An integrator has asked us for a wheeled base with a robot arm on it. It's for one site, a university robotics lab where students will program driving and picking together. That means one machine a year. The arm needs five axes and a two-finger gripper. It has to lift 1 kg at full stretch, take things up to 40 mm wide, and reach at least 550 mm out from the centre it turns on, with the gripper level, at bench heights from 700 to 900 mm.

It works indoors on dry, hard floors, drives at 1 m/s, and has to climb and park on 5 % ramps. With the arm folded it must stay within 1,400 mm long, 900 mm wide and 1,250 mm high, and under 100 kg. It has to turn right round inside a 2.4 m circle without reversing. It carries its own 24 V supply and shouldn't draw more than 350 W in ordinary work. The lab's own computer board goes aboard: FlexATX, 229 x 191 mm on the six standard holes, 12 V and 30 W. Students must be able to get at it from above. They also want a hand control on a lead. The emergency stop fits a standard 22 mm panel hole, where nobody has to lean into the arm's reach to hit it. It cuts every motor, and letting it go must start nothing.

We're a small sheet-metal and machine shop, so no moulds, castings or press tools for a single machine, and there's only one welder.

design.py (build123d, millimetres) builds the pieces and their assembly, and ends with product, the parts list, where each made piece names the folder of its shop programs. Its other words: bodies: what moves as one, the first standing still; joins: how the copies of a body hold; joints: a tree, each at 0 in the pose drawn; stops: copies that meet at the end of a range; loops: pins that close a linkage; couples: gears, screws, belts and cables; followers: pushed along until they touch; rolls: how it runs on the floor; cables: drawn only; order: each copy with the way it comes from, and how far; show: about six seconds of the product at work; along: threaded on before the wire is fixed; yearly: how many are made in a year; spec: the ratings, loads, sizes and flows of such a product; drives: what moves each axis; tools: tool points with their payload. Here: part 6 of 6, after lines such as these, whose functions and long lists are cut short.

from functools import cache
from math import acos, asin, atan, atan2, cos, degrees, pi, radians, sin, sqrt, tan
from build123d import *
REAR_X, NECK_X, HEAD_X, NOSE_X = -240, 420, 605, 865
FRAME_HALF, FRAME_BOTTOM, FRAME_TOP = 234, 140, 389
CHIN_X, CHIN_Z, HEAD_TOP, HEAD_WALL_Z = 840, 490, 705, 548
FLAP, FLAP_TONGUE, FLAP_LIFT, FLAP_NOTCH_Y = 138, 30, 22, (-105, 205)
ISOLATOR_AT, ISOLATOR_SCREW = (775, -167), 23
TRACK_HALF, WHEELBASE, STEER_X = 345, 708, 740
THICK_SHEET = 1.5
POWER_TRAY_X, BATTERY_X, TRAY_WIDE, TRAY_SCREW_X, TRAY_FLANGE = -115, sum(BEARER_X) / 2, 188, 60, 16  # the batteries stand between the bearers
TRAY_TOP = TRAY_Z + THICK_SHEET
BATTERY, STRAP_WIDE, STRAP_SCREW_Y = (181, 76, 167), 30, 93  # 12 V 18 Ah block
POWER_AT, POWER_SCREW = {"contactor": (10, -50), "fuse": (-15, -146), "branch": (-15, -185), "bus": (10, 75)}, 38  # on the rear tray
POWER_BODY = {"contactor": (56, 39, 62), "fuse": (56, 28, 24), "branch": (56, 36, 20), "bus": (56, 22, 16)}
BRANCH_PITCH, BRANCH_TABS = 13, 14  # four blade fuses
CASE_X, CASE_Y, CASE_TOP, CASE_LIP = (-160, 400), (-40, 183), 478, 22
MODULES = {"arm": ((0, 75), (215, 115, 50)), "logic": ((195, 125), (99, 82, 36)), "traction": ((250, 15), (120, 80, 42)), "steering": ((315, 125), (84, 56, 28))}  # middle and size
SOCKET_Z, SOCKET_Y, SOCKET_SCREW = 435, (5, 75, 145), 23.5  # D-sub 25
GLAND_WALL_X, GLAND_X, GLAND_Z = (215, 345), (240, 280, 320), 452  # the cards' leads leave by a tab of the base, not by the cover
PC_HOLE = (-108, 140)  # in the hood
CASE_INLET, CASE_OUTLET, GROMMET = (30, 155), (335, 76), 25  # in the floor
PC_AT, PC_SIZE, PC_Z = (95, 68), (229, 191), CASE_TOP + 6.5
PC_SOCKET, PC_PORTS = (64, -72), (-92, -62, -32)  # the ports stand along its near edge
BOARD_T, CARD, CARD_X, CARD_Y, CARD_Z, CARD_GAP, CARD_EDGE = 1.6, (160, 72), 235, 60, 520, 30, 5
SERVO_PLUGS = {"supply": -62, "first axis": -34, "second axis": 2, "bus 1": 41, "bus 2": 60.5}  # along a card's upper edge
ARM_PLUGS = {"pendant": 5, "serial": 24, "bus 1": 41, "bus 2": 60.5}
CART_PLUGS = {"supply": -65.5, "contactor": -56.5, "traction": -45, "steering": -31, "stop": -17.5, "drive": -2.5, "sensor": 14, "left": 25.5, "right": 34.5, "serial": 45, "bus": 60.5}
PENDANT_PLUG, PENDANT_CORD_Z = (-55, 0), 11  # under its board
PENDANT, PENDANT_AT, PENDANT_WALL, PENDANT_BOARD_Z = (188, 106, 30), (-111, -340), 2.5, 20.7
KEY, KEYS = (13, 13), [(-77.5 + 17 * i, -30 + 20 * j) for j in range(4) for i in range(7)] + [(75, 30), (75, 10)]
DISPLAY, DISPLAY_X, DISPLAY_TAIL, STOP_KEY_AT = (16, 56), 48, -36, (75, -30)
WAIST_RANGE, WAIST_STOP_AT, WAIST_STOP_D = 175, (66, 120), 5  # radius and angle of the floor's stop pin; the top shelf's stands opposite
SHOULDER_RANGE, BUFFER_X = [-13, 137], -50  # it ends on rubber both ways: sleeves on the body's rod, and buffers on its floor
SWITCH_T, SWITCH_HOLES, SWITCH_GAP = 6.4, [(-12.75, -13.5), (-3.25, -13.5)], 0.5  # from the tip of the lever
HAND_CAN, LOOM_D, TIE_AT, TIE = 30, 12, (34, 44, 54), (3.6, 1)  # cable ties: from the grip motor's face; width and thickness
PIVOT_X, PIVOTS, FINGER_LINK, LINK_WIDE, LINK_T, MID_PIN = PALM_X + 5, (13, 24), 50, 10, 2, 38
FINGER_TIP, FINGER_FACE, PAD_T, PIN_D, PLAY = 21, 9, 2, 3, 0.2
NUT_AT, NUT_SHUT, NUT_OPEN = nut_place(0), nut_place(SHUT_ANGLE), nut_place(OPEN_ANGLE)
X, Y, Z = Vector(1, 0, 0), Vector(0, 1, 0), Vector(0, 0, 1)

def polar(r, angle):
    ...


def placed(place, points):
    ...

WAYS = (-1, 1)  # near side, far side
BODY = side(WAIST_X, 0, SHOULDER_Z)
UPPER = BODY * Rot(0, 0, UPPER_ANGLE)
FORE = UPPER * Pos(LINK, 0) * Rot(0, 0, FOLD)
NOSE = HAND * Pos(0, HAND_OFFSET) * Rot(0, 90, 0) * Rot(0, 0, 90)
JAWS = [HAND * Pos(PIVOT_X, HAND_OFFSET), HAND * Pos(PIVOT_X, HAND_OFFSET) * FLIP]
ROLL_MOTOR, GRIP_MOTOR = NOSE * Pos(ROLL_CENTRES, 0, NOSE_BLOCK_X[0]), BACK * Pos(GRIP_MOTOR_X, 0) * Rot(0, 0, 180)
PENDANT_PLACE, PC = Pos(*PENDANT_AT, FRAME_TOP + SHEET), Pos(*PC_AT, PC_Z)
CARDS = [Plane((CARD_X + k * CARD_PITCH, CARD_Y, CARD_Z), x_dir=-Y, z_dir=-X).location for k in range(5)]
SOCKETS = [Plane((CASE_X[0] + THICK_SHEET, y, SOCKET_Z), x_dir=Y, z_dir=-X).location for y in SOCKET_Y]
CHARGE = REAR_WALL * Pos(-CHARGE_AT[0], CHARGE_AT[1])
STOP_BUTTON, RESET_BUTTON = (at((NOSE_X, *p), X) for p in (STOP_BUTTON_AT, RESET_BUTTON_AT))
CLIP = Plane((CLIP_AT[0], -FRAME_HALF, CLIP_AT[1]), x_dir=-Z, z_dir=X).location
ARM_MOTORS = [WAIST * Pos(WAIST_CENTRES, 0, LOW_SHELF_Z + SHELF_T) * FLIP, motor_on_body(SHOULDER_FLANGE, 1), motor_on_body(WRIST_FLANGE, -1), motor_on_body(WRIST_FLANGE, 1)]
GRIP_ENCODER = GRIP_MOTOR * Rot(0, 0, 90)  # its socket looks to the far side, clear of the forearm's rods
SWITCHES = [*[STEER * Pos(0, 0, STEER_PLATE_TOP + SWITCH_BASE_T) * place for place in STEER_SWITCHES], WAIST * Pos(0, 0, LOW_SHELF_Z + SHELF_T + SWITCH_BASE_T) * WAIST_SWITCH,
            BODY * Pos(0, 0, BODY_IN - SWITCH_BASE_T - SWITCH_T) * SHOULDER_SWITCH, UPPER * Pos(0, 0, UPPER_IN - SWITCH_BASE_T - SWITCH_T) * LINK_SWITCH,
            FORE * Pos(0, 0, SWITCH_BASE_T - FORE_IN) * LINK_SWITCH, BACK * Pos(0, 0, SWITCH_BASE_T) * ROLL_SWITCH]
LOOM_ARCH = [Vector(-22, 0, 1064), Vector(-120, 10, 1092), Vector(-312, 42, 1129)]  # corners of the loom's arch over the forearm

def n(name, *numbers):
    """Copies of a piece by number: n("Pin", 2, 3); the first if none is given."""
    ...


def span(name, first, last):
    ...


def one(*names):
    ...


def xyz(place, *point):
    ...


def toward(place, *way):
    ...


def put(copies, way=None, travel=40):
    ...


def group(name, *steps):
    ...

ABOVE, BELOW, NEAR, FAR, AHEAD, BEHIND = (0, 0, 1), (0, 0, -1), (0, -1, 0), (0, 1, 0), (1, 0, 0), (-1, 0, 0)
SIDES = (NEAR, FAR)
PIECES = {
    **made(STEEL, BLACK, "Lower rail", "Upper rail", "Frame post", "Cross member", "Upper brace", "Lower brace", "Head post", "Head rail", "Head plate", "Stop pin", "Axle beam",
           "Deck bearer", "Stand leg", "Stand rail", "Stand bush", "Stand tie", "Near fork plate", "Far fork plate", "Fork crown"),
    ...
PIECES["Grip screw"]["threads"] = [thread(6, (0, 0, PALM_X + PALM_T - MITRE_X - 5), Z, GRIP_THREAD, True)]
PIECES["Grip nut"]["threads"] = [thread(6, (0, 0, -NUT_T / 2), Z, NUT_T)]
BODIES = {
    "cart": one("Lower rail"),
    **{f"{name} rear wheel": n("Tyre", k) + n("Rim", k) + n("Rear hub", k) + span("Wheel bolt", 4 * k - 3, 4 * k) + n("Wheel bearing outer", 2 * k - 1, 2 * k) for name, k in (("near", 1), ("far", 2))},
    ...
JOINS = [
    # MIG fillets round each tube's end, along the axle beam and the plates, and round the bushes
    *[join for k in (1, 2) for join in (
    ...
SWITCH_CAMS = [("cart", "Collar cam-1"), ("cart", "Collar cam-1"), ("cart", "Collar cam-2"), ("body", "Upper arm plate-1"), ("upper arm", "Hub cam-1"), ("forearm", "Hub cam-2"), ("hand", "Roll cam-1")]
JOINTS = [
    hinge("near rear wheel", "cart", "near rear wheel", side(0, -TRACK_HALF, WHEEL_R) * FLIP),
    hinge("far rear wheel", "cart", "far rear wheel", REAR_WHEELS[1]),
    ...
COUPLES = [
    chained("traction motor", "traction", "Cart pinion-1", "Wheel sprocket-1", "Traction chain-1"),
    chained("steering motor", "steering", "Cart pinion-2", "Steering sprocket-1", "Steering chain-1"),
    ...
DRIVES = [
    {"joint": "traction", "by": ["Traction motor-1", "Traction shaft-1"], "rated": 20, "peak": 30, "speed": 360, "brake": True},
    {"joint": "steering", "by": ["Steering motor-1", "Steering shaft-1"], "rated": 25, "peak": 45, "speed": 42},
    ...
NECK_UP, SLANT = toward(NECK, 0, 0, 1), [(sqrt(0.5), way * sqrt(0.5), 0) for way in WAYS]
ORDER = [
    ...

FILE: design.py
    *[step for k, (name, way) in enumerate(zip(("Near", "Far"), SIDES), 1) for step in (
        group(f"{name} neck panel", put(one(f"{name} neck panel")), put(n("Tab nut", 2 * k - 1, 2 * k), [-v for v in SLANT[k - 1]])),
        put(f"@{name} neck panel", way), put(span("Neck screw", 3 * k - 2, 3 * k), way), put(one(f"{name} wheel cover"), way, 220), put(span("Deck screw", 3 * k - 2, 3 * k), ABOVE),
        put(n("Skirt screw", 2 * k - 1, 2 * k), way), put(n("Tab screw", 2 * k - 1, 2 * k), SLANT[k - 1]))],
    group("head front", put("Head front-1"), put(n("Head front nut", 1, 2), FAR), put(n("Head front nut", 3, 4), NEAR), put(n("Head front nut", 5, 6), BEHIND),
          put(one("Stop button", "Reset button"), AHEAD, 50), put(n("Button ring", 1, 2), BEHIND, 50)),
    put("Cable clip-1", ABOVE, 90), put("Clip screw-1", NEAR), put("Clip nut-1", FAR), put("@head front", AHEAD, 60), put(n("Head front screw", 1, 2), NEAR), put(n("Head front screw", 3, 4), FAR),
    group("lid", put("Head lid-1"), put(one("Lid cap", "Isolator"), ABOVE, 60), put(n("Lid cap screw", 1, 2, 3), BELOW), put(n("Isolator screw", 1, 2), ABOVE), put(n("Isolator nut", 1, 2), BELOW)),
    put("@lid", ABOVE, 70), put(n("Head wall screw", 3, 4), BEHIND), put(n("Head front screw", 5, 6), AHEAD),
    # Pendant
    group("pendant face", put("Pendant face-1"), put(one("Key mat", "Display"), BELOW), put(one("Stop key") + span("Pendant key", 1, len(KEYS)), ABOVE)),
    group("pendant", put("Pendant case-1"), put("Cord gland-1", BEHIND), put("Gland ring-1", AHEAD, 15), put("Pendant board-1", ABOVE), put(span("Pendant screw", 1, 6), ABOVE), put("@pendant face", ABOVE), put(span("Pendant screw", 7, 12), ABOVE)),
    put("@pendant", ABOVE),
    # The guard closes in the cable loops last
    put("Loop guard-1", BEHIND, 180), put(span("Loop guard screw", 1, 4), BEHIND),
]


def lead(d, finish, *way, sweep=6):
    """A cable round its corners, with bends of up to sweep diameters. A name among them is the body that the next corners lie on."""
    body, bodies, corners = "cart", [], []
    for item in way:
        if isinstance(item, str):
            body = item
        else:
            bodies.append(body)
            corners.append(Vector(item))
    runs = [b - a for a, b in zip(corners, corners[1:])]
    ways = [run.normalized() for run in runs]
    turns = [0, *[tan(radians(a.get_angle(b)) / 2) for a, b in zip(ways, ways[1:])], 0]
    room = [0.98 * run.length / max(a + b, 0.01) for run, a, b in zip(runs, turns, turns[1:])]
    points = [(bodies[0], corners[0], ways[0])]
    for k in range(1, len(runs)):
        cut = turns[k] * min(sweep * d, room[k - 1], room[k])
        points += [(bodies[k], corners[k] - ways[k - 1] * cut, ways[k - 1]), (bodies[k], corners[k] + ways[k] * cut, ways[k])]
    points.append((bodies[-1], corners[-1], ways[-1]))
    return {"d": d, "finish": finish, "through": [[body, [round(v, 2) for v in point], [round(v, 4) for v in heading]] for body, point, heading in points]}


def looped(*runs):
    """One cable from runs that are tied down; between them it lies loose."""
    return {**runs[0], "through": [point for run in runs for point in run["through"]]}


def tangent(frame, r, angle, z, turn, steps):
    """Two points on the tangent to a loop round a link's shaft; turn is 1 for a loop that runs anticlockwise."""
    return placed(frame, [polar(r, angle) + polar(step, angle + 90 * turn) + Z * z for step in steps])


def stud(name, way, high):
    """The top of a terminal stud on the rear tray, and a point above it."""
    foot = Vector(POWER_AT[name]) + Vector(POWER_TRAY_X + way * POWER_BODY[name][0] / 3, 0, TRAY_TOP)
    return [foot + Z * (POWER_BODY[name][2] + 10), Vector(foot.X, foot.Y, high)]


def blade(k, way, high):
    """The tab that leads into (way 1) or out of one of the branch fuses, and a point above it."""
    foot = Vector(POWER_AT["branch"]) + Vector(POWER_TRAY_X + (k - 1.5) * BRANCH_PITCH, way * BRANCH_TABS, TRAY_TOP)
    return [foot + Z * POWER_BODY["branch"][2], Vector(foot.X, foot.Y, high)]


def strip(name, way, y, out=20):
    """A way of a module's terminal strip, on its rear or front face, and a point before it."""
    (x, middle), (long, _, high) = MODULES[name]
    mouth = Vector(x + long / 2 - 8 + way * 6, middle + y, FRAME_TOP + THICK_SHEET + high + 4.5)
    return [mouth, mouth + X * way * out]


def card_plug(k, x, high=575):
    """The mouth of a socket on a card's upper edge, and a point above it."""
    mouth = (CARDS[k] * Pos(x, CARD[1] / 2 - 4, BOARD_T + 3)).position
    return [mouth, Vector(mouth.X, mouth.Y, high)]


def riser(hole, lane, low, high):
    """Upward through a grommet, in one of seven places side by side."""
    point = Vector(hole) + polar(5.5 if lane else 0, 60 * lane)
    return [point + Z * low, point + Z * high]


def gland(k, lane, high):
    """Out through a grommet in the case's far side, in one of seven places side by side, and upward."""
    x, z, _ = Vector(GLAND_X[k], GLAND_Z) + polar(5.5 if lane else 0, 60 * lane)
    out = CASE_Y[1] + 30 + GLAND_Z - z
    return [(x, CASE_Y[1] - 35, z), (x, out, z), (x, out, high)]


def socket_of(motor, out=20, small=False):
    """The socket on a motor's encoder cap, and a point before it."""
    r, z = (18, -84) if small else (24, -95)
    return [(motor * Pos(r + step, 0, z)).position for step in (0, out)]


def hood(k, y, out=45):
    """Where a cable leaves one of the three plugs, and a point behind it."""
    return [(SOCKETS[k] * Pos(y, 0, THICK_SHEET + 47 + step)).position for step in (0, out)]


def neck(y, top, x=650):
    """Under the neck's cover and up into the head box, outside the fork's sweep."""
    return [(NECK_X + 80, y, 365), (x, y, 450), (x, y, top)]


def hanging(k):
    """The loose turn that an arm cable takes from its plug, behind the cart and round the pedestal's near side."""
    return [(-280 - 4 * k, -60, 432 - 4 * k), (-322 - 4 * k, -150 - 4 * k, 385 - 5 * k), (-350 - 4 * k, -205 - 4 * k, 435), (-268, -160 - 6 * k, 545 + 3 * k), (-110, -135 - 6 * k, 552 + 3 * k), (-10, -105 - 5 * k, 555 + 4 * k), (-12, -45 - 5 * k, 600 + 2 * k)]


def over_shoulder(d, finish, z, before, after):
    """From the body onto the upper arm, half a turn round the back of the shoulder's shaft. The loop opens as the arm reaches out, so nothing is pulled."""
    return looped(lead(d, finish, *before, *tangent(BODY, 32, -100, z, -1, (-40, 0)), sweep=10), lead(d, finish, "upper arm", *tangent(BODY, 32, 100, z, -1, (0, 25)), *after, sweep=10))


RED, BLACK_LEAD, PALE, GREY_LEAD = "red rubber", "black rubber", "#d8d4bc rubber", "#9a9c98 rubber"
TAB_X, TAB_Y, TAB_Z = BATTERY_X - BATTERY[0] / 2 + 5, (9, BATTERY[1] - 9), TRAY_TOP + BATTERY[2] - 6
KEY_STUDS = [Vector(*ISOLATOR_AT, HEAD_TOP - 44) + X * 7 * way for way in WAYS]
STOP_TAIL, RESET_TAIL, CHARGE_TAIL = ((place * Pos(0, 0, -deep)).position for place, deep in ((STOP_BUTTON, 38), (RESET_BUTTON, 38), (CHARGE, 22)))
CLIP_EYE, COIL = (CLIP * Pos(12, 3)).position, Vector(POWER_AT["contactor"]) + Vector(POWER_TRAY_X + POWER_BODY["contactor"][0] / 2, 0, TRAY_TOP + 40)
PC_POWER, PC_PORT = (PC * Pos(*PC_SOCKET, BOARD_T + 15)).position, placed(PC, [(x, -PC_SIZE[1] / 2, BOARD_T + 15) for x in PC_PORTS])
LOOM_ON_MOTOR = placed(GRIP_MOTOR, [((HAND_CAN + LOOM_D) / 2, 0, z) for z in (10, -66)])
ROLL_SOCKET, GRIP_SOCKET = socket_of(ROLL_MOTOR, 16, small=True), socket_of(GRIP_ENCODER, 11, small=True)
pins = lambda k, out=14: [(SWITCHES[k] * Pos(-8, -19.5 - step, SWITCH_T / 2)).position for step in (0, out)]

# Rails
#   24 V battery, 50 A: two 12 V 18 Ah blocks in series, main fuse, key isolator; 6 mm2 wire with insulated lugs. The charging socket joins behind the main fuse through 7.5 A.
#   24 V drives, 50 A: behind the contactor; feeds the traction bridge (25 A), the steering bridge through 10 A and the arm converter through 20 A.
#   12 V arm, 27.5 A: arm converter; each servo card has its own 2 x 2.5 mm2 lead (10.8, 10.8 and 5.4 A at the peak), and each axis a 5 A blade fuse on the card.
#   12 V logic, 6 A: logic converter, ahead of the contactor through 5 A; feeds the computer and the cart card, and over the bus the arm and servo cards.
#     Each card makes its own 5 V, so the encoders keep their counts through a stop.
# Loads
#   Traction motor, 25 A peak: traction bridge, 2 x 2.5 mm2. Its brake (12 V 0.7 A) and encoder: cart card, socket "drive", one 6-core lead.
#   Steering motor, 8 A peak: steering bridge, 2 x 1.5 mm2. Angle sensor and both limit switches: cart card, sockets "sensor", "left", "right".
#   Waist and shoulder motors, 5.4 A peak each: servo card 1. Elbow and wrist pitch, 5.4 A: servo card 2. Roll and gripper, 2.7 A: servo card 3.
#     Each axis has one lead of 7 cores (motor 2 x 0.5 mm2, encoder, home switch), or of 9 with a brake, through the middle or far plug; roll and gripper share the sleeved loom.
#     Each home switch joins that lead at the socket of its own axis's motor.
#     The brakes of shoulder, elbow and wrist pitch (12 V 0.25 A each) take their current from the logic rail, over the bus and the servo cards.
#   Stop and reset buttons: cart card, socket "stop". A relay on that card holds itself in through the stop button; its second contact feeds the plus of the contactor's
#     coil (12 V 0.6 A, socket "contactor"), of all brakes and of the servo cards' relays. The button, the pendant's stop key (by a core of its own, past all
#     processors) or the card's watchdog drops it: all eight drives are cut, the brakes close and the arm's motors are shorted. Only the reset button
#     pulls it in again; the processor reads its state, drops all commands, and closes the contactor only at a new start from the computer.
#   Pendant: arm card, socket "pendant", through the near plug. Arm and cart card reach the computer by RS-232. There is no fan.
#   On the cart card, sockets that differ in their pins differ in series or pin count, so no lead fits where it would do electrical harm.
# Within the cart and the links, leads are tied to the nearest tube or rod; those ties are left out
# From their plugs to the body the arm's leads hang untied, and so does the loom's arch from the elbow to the hand. The waist draws up to 380 mm
# from the loops behind the cart; here the loops stay with the cart and the arch with the forearm
CABLES = [
    # Batteries, main fuse, isolator and contactor
    lead(4.5, RED, (TAB_X, -TAB_Y[0], TAB_Z), (TAB_X - 12, -TAB_Y[0], TAB_Z), (TAB_X - 50, -30, TAB_Z), (TAB_X - 50, 30, TAB_Z), (TAB_X - 12, TAB_Y[0], TAB_Z), (TAB_X, TAB_Y[0], TAB_Z)),
    lead(4.5, RED, (TAB_X, -TAB_Y[1], TAB_Z), (110, -TAB_Y[1], TAB_Z), (90, -146, 250), *stud("fuse", 1, 250)[::-1]),
    lead(4.5, BLACK_LEAD, (TAB_X, TAB_Y[1], TAB_Z), (110, TAB_Y[1], TAB_Z), (60, 75, 250), *stud("bus", 1, 250)[::-1]),
    lead(4.5, RED, *stud("fuse", -1, 290), (-70, -190, 345), (380, -198, 345), *neck(-160, 560), KEY_STUDS[0] - Z * 100, KEY_STUDS[0]),
    lead(4.5, RED, *stud("contactor", -1, 280), (-90, -198, 338), (380, -203, 338), *neck(-168, 550), KEY_STUDS[1] - Z * 110, KEY_STUDS[1]),
    # Into the four branch fuses: charging, logic, arm, steering
    lead(4, RED, *stud("fuse", -1, 230), *blade(0, 1, 230)[::-1]),
    lead(4.5, RED, *stud("contactor", -1, 262), *blade(1, 1, 262)[::-1]),
    lead(4.5, RED, *stud("contactor", 1, 268), *blade(2, 1, 268)[::-1]),
    lead(4.5, RED, *stud("contactor", 1, 274), *blade(3, 1, 274)[::-1]),
    lead(3, RED, CHARGE_TAIL - Y * 3, CHARGE_TAIL - Y * 3 + X * 35, (-185, -199, 235), *blade(0, -1, 235)[::-1]),
    lead(3, BLACK_LEAD, CHARGE_TAIL + Y * 3, CHARGE_TAIL + Y * 3 + X * 40, *stud("bus", -1, 240)[::-1]),
    # Into the case: bridges and converters
    lead(4.5, RED, *stud("contactor", 1, 300), (-70, 150, 305), *riser(CASE_INLET, 4, 320, 458), (240, 45, 458), *strip("traction", -1, 26, 30)[::-1]),
    lead(4.5, BLACK_LEAD, *stud("bus", -1, 295), (-60, 158, 312), *riser(CASE_INLET, 3, 325, 464), (236, 38, 464), *strip("traction", -1, 18, 30)[::-1]),
    lead(3, RED, *blade(1, -1, 315), (-100, 144, 315), *riser(CASE_INLET, 6, 330, 445), (170, 150, 445), *strip("logic", -1, 25)[::-1]),
    lead(3, BLACK_LEAD, *stud("bus", 1, 290), (-55, 164, 300), *riser(CASE_INLET, 1, 315, 449), (170, 156, 449), *strip("logic", -1, 30)[::-1]),
    lead(3.5, RED, *blade(2, -1, 322), (-90, 150, 322), *riser(CASE_INLET, 0, 335, 460), (125, 140, 460), *strip("arm", 1, 44, 35)[::-1]),
    lead(3.5, BLACK_LEAD, *strip("traction", -1, -8, 25), (220, 10, 452), (160, 31, 452), *strip("arm", 1, -44, 25)[::-1]),
    lead(3, RED, *blade(3, -1, 328), (-80, 140, 328), *riser(CASE_INLET, 5, 340, 468), (380, 105, 462), *strip("steering", 1, -20, 25)[::-1]),
    lead(3, BLACK_LEAD, *strip("traction", 1, 26, 75), (383, 112, 423), strip("steering", 1, -13)[0]),
    # To the front. The traction motor's leads reach the fork on the steering axis, under its crown, so that steering only bends them.
    lead(7, BLACK_LEAD, *strip("traction", 1, -6, 27), *riser(CASE_OUTLET, 4, 350, 437)[::-1], (NECK_X + 30, 10, 350), (560, 0, 375), (620, 0, 439), "fork", (STEER_X + 10, 0, 439), (790, -68, 455), (790, -68, 421)),
    lead(5, PALE, *card_plug(4, CART_PLUGS["drive"], 578), (410, 62.5, 578), (410, 62.5, 352), (560, 10, 362), (625, 0, 429), "fork", (STEER_X + 20, 0, 429), (810, -20, 440), (930, -20, 440), (940, -68, 450), (940, -68, 414)),
    lead(5, BLACK_LEAD, *strip("steering", -1, 5, 28), *riser(CASE_OUTLET, 1, 350, 426)[::-1], *neck(180, 593, 655), (655, 123, 593)),
    lead(4, GREY_LEAD, *card_plug(4, CART_PLUGS["sensor"]), (409, 46, 575), (409, 46, 345), *neck(-140, 682, 642), (690, -29.5, 682), (STEER_X, -29.5, 682), (STEER_X, -29.5, 712), (STEER_X, -17, 712)),
    lead(3, GREY_LEAD, *card_plug(4, CART_PLUGS["left"]), (409, 34.5, 575), (409, 34.5, 352), *neck(166, 642, 642), (700, 66, 642), (760, 66, 642), *pins(0, 24)[::-1]),

    lead(3, GREY_LEAD, *card_plug(4, CART_PLUGS["right"]), (409, 25.5, 575), (409, 25.5, 352), *neck(-150, 640), (690, -72, 640), (745, -72, 640), *pins(1, 24)[::-1]),
    # Stop circuit: both buttons, and the contactor's coil
    lead(4, GREY_LEAD, *card_plug(4, CART_PLUGS["stop"], 582), (409, 77.5, 582), (409, 77.5, 338), *neck(-195, CLIP_EYE.Z), CLIP_EYE - X * 60, CLIP_EYE + X * 32, (825, -170, 615), STOP_TAIL - Vector(35, 15, 20), STOP_TAIL - Vector(30, 0, 3), STOP_TAIL - Z * 3),
    lead(4, GREY_LEAD, STOP_TAIL + Z * 3, STOP_TAIL + Vector(-25, 0, 3), RESET_TAIL - X * 25, RESET_TAIL),
    lead(4, GREY_LEAD, *card_plug(4, CART_PLUGS["contactor"], 586), (345, 196, 586), (345, 196, 350), (90, 185, 335), (60, 20, 225), COIL + X * 40, COIL),
    # Computer and cards
    *[lead(3, colour, *strip("logic", -1, y), (150, 125 + y, 470), *riser(PC_HOLE, lane, 456, 530), (10, 130 + y, 535), (70, 30 + y, 580), (130, 20 + y, 580), PC_POWER + Vector(y - 18, 0, 30), PC_POWER + X * (y - 18), sweep=8)
      for colour, y, lane in ((RED, -4, 4), (BLACK_LEAD, 2, 1), (RED, 8, 2))],
    *[lead(7, BLACK_LEAD, *strip("arm", 1, 20 - 20 * k, 60), (GLAND_X[1] - 25, 95 - 12 * k, 448), *gland(1, lane, 590), *card_plug(k, SERVO_PLUGS["supply"], 590)[::-1], sweep=3.5) for k, lane in enumerate((3, 5, 1))],
    lead(4, RED, *strip("logic", 1, 5, 30), (310, 125, 445), *gland(2, 3, 578), *card_plug(4, CART_PLUGS["supply"], 578)[::-1]),
    lead(4, GREY_LEAD, *strip("traction", 1, -20, 35), (345, 60, 455), *gland(2, 1, 582), *card_plug(4, CART_PLUGS["traction"], 582)[::-1]),
    lead(4, GREY_LEAD, *strip("steering", 1, 12, 28), (383, 120, 447), (330, 120, 447), *gland(2, 5, 590), *card_plug(4, CART_PLUGS["steering"], 590)[::-1], sweep=3.5),
    # The bus goes from card to card, in at one socket and out at the other; the last servo card's second socket stays free
    *[lead(5, GREY_LEAD, *card_plug(k, SERVO_PLUGS[socket], 572), *card_plug(k + 1, SERVO_PLUGS[socket], 572)[::-1]) for k, socket in enumerate(("bus 1", "bus 2") * 2)],
    *[lead(3, GREY_LEAD, *card_plug(k, plugs["serial"], 580 + k), (215, 10 + k, 580 + k), (150, -45 - 4 * k, 535), port - Y * (18 + 4 * k), port) for k, plugs, port in zip((3, 4), (ARM_PLUGS, CART_PLUGS), PC_PORT[:0:-1])],
    # From the three sockets to the cards: pendant, then the six axes
    *[lead(5, GREY_LEAD, *placed(SOCKETS[socket], [(y, 0, -12), (y, 0, -30)]), (-108, SOCKET_Y[socket] + y, 465), (170, 50 + 12 * lane, 465), (GLAND_X[0] - 10, 115, 458), *gland(0, lane, 576 + 2 * lane), *card_plug(card, x, 576 + 2 * lane)[::-1], sweep=3.5)
      for lane, (socket, y, card, x) in enumerate([(0, 0, 3, ARM_PLUGS["pendant"]), *[(1 + k // 3, 10 * (k % 3 - 1), k // 2, SERVO_PLUGS[("first axis", "second axis")[k % 2]]) for k in range(6)]])],
    # Pendant
    lead(5, PALE, (PENDANT_PLACE * Pos(PENDANT_PLUG[0] - 6, 0, PENDANT_BOARD_Z - 4)).position, *[(PENDANT_PLACE * Pos(x, 0, PENDANT_CORD_Z)).position for x in (-72, -150)], (-275, -270, 440), (-225, -235, 470), (-150, -250, 425),
         (-190, -270, 400), (-275, -225, 410), (-290, -120, 440), *hood(0, 0, 70)[::-1], sweep=10),
    lead(1, GREY_LEAD, *[(PENDANT_PLACE * Pos(DISPLAY_X, y, z)).position for y, z in ((-DISPLAY[1] / 2 - 3, 26.5), (DISPLAY_TAIL, 26.5), (DISPLAY_TAIL, PENDANT_BOARD_Z + BOARD_T))]),
    lead(1, GREY_LEAD, *[(PENDANT_PLACE * Pos(*STOP_KEY_AT, z)).position for z in (PENDANT[2], PENDANT_BOARD_Z + BOARD_T)]),
    # Arm motors: waist, shoulder, elbow, wrist pitch, and the hand's loom
    lead(5, BLACK_LEAD, *hood(1, -5.5), *hanging(0), (-52, -10, 645), *socket_of(ARM_MOTORS[0], 32)[::-1], sweep=12),
    lead(5, BLACK_LEAD, *hood(1, 0, 52), *hanging(1), (-62, -40, 610), "body", (-56, -50, 690), (-32, -110, 716), *socket_of(ARM_MOTORS[1], 20)[::-1], sweep=12),
    lead(5, BLACK_LEAD, *hood(1, 5.5, 59), *hanging(2), (-60, 10, 610), "body", (-58, 40, 700), (-17, 62, 765), *socket_of(ARM_MOTORS[2], 18)[::-1], sweep=12),
    lead(5, BLACK_LEAD, *hood(2, -4.5, 60), *hanging(3), (-58, -25, 615), "body", (-56, -38, 700), (-17, -62, 765), *socket_of(ARM_MOTORS[3], 18)[::-1], sweep=12),
    over_shoulder(8, BLACK_LEAD, 0, [*hood(2, 3.5, 70), *hanging(4), (-52, 0, 620), "body", (-56, 0, 725)], [*placed(UPPER, [(80, 2, 0), (150, 2, 0)]), (-72, 0, 940), (-36, 0, 965)]),
    lead(LOOM_D, BLACK_LEAD, "upper arm", (-36, 0, 965), (-20, 0, 980), "forearm", *LOOM_ARCH, "hand", *LOOM_ON_MOTOR),
    # On the hand: from the loom to both motors, and the roll's home switch. All stays within the circle that the forearm's rods leave free.
    lead(4, GREY_LEAD, "hand", LOOM_ON_MOTOR[1] - Y * 3, LOOM_ON_MOTOR[1] + Vector(12, -6, 0), (-234, -24, 1036), (-234, -20, 1004), *ROLL_SOCKET[::-1], sweep=3.5),
    lead(4, GREY_LEAD, "hand", LOOM_ON_MOTOR[1] + Y * 3, LOOM_ON_MOTOR[1] + Vector(12, 6, 0), (-234, 29, 1046), *GRIP_SOCKET[::-1], sweep=3.5),
    lead(2.5, RED, "hand", *pins(6, 8), (-329, -12, 930), (-329, -31, 930), (-250, -30, 930), (-242, -8, 965), *[p - Z * 3.5 for p in ROLL_SOCKET[::-1]]),
    # Home switches of wrist pitch, elbow, shoulder and waist. The first has a loop round the elbow's shaft too.
    looped(over_shoulder(2.5, RED, -14, ["body", *[p - Y * 4 for p in socket_of(ARM_MOTORS[3], 22)], (-12, -60, 772), (-50, 14, 745)], [*placed(UPPER, [(80, 2, -16), (170, 2, -18)]), *tangent(FORE, 24, 75, -18, 1, (-14, 0))]),
           lead(2.5, RED, "forearm", *tangent(FORE, 24, 225, -18, 1, (0, 16)), *placed(FORE, [(74, -12, -30), (110, 0, -37)]), *pins(5, 30)[::-1])),
    over_shoulder(2.5, RED, 10, ["body", *[p + Y * 4 for p in socket_of(ARM_MOTORS[2], 22)], (-12, 60, 772), (-50, -10, 740)], [*placed(UPPER, [(80, 2, 10), (125, 2, 10), (150, 2, 45)]), *pins(4, 18)[::-1]]),
    lead(2.5, RED, "body", *pins(3, 8), (-105, -45, 714), (-45, -45, 712), (-35, -150, 712), *[p - Z * 4 for p in socket_of(ARM_MOTORS[1], 15)[::-1]]),
    lead(2.5, RED, *pins(2, 12), (-170, 50, 608), (-150, 45, 608), (-125, 45, 608), (-60, 40, 625), *[p + Y * 4 for p in socket_of(ARM_MOTORS[0], 25)[::-1]]),
]

product = {
    "name": "Tricycle cart with Rhino XR-4 arm",
    "yearly": 1,
    "pieces": PIECES,
    "bodies": BODIES,
    "joins": JOINS,
    "joints": JOINTS,
    "loops": [{"between": [first, second], "at": xyz(jaw, *pin, 0), "axis": toward(jaw, 0, 0, 1)} for k, jaw in enumerate(JAWS, 1) for first, second, pin in (
        (f"drive links {k}", f"outer links {k}", (MID_PIN, PIVOTS[1])), (f"inner links {k}", f"finger {k}", (FINGER_LINK, PIVOTS[0])))],
    "stops": [
        {"joint": "gripper", "at": NUT_SHUT - NUT_AT, "between": ["Finger pad-1", "Finger pad-2"]},
        {"joint": "gripper", "at": NUT_OPEN - NUT_AT, "between": ["Grip nut-1", "Grip buffer-1"]},
        *[{"joint": "waist", "at": way * WAIST_RANGE, "between": ["Floor stop pin-1", "Shelf stop pin-1"]} for way in WAYS],
        {"joint": "shoulder", "at": SHOULDER_RANGE[1], "between": ["Upper arm plate-1", "Floor buffer-1"]},
        {"joint": "flap", "at": -FLAP_LIFT, "between": ["Neck flap-1", "Upper brace-1"]},
        {"joint": "flap", "at": 90 - FLAP_LIFT, "between": ["Moving leaf-1", "Fixed leaf-1"]},
    ],
    "couples": COUPLES,
    "followers": [{"joint": f"switch lever {k}", "between": [f"Switch lever-{k}", cam], "toward": -1} for k, (_, cam) in enumerate(SWITCH_CAMS, 1)],
    "rolls": {"along": [1, 0, 0], "wheels": [["near rear wheel", "Tyre-1"], ["far rear wheel", "Tyre-2"], ["traction", "Tyre-3"]], "driven_by": "traction"},
    "drives": DRIVES,
    "tools": [{"on": "Palm-1", "at": xyz(NOSE, 0, 0, PIVOT_X + FINGER_LINK + FINGER_TIP / 2), "payload_kg": 1}],
    "cables": CABLES,
    "order": ORDER,
    "show": [
        {"move": {"traction": 120}, "seconds": 1.2},
        {"move": {"waist": 90, "shoulder": 60, "elbow": -60, "gripper": NUT_OPEN - NUT_AT}, "seconds": 1.4},
        {"move": {"shoulder": 115, "elbow": -85, "wrist pitch": -30, "wrist roll": 90}, "seconds": 1},
        {"move": {"gripper": 0}, "seconds": 0.5},
        {"move": {"waist": -90, "shoulder": 30, "elbow": -60, "wrist pitch": -60, "wrist roll": -90, "steering": 45}, "seconds": 1.6},
        {"move": {"waist": 0, "shoulder": 0, "elbow": 0, "wrist pitch": 0, "wrist roll": 0, "steering": 0}, "seconds": 1.2},
    ],
    "spec": {"grams": 81000, "volts": 24, "watts": 350},
}
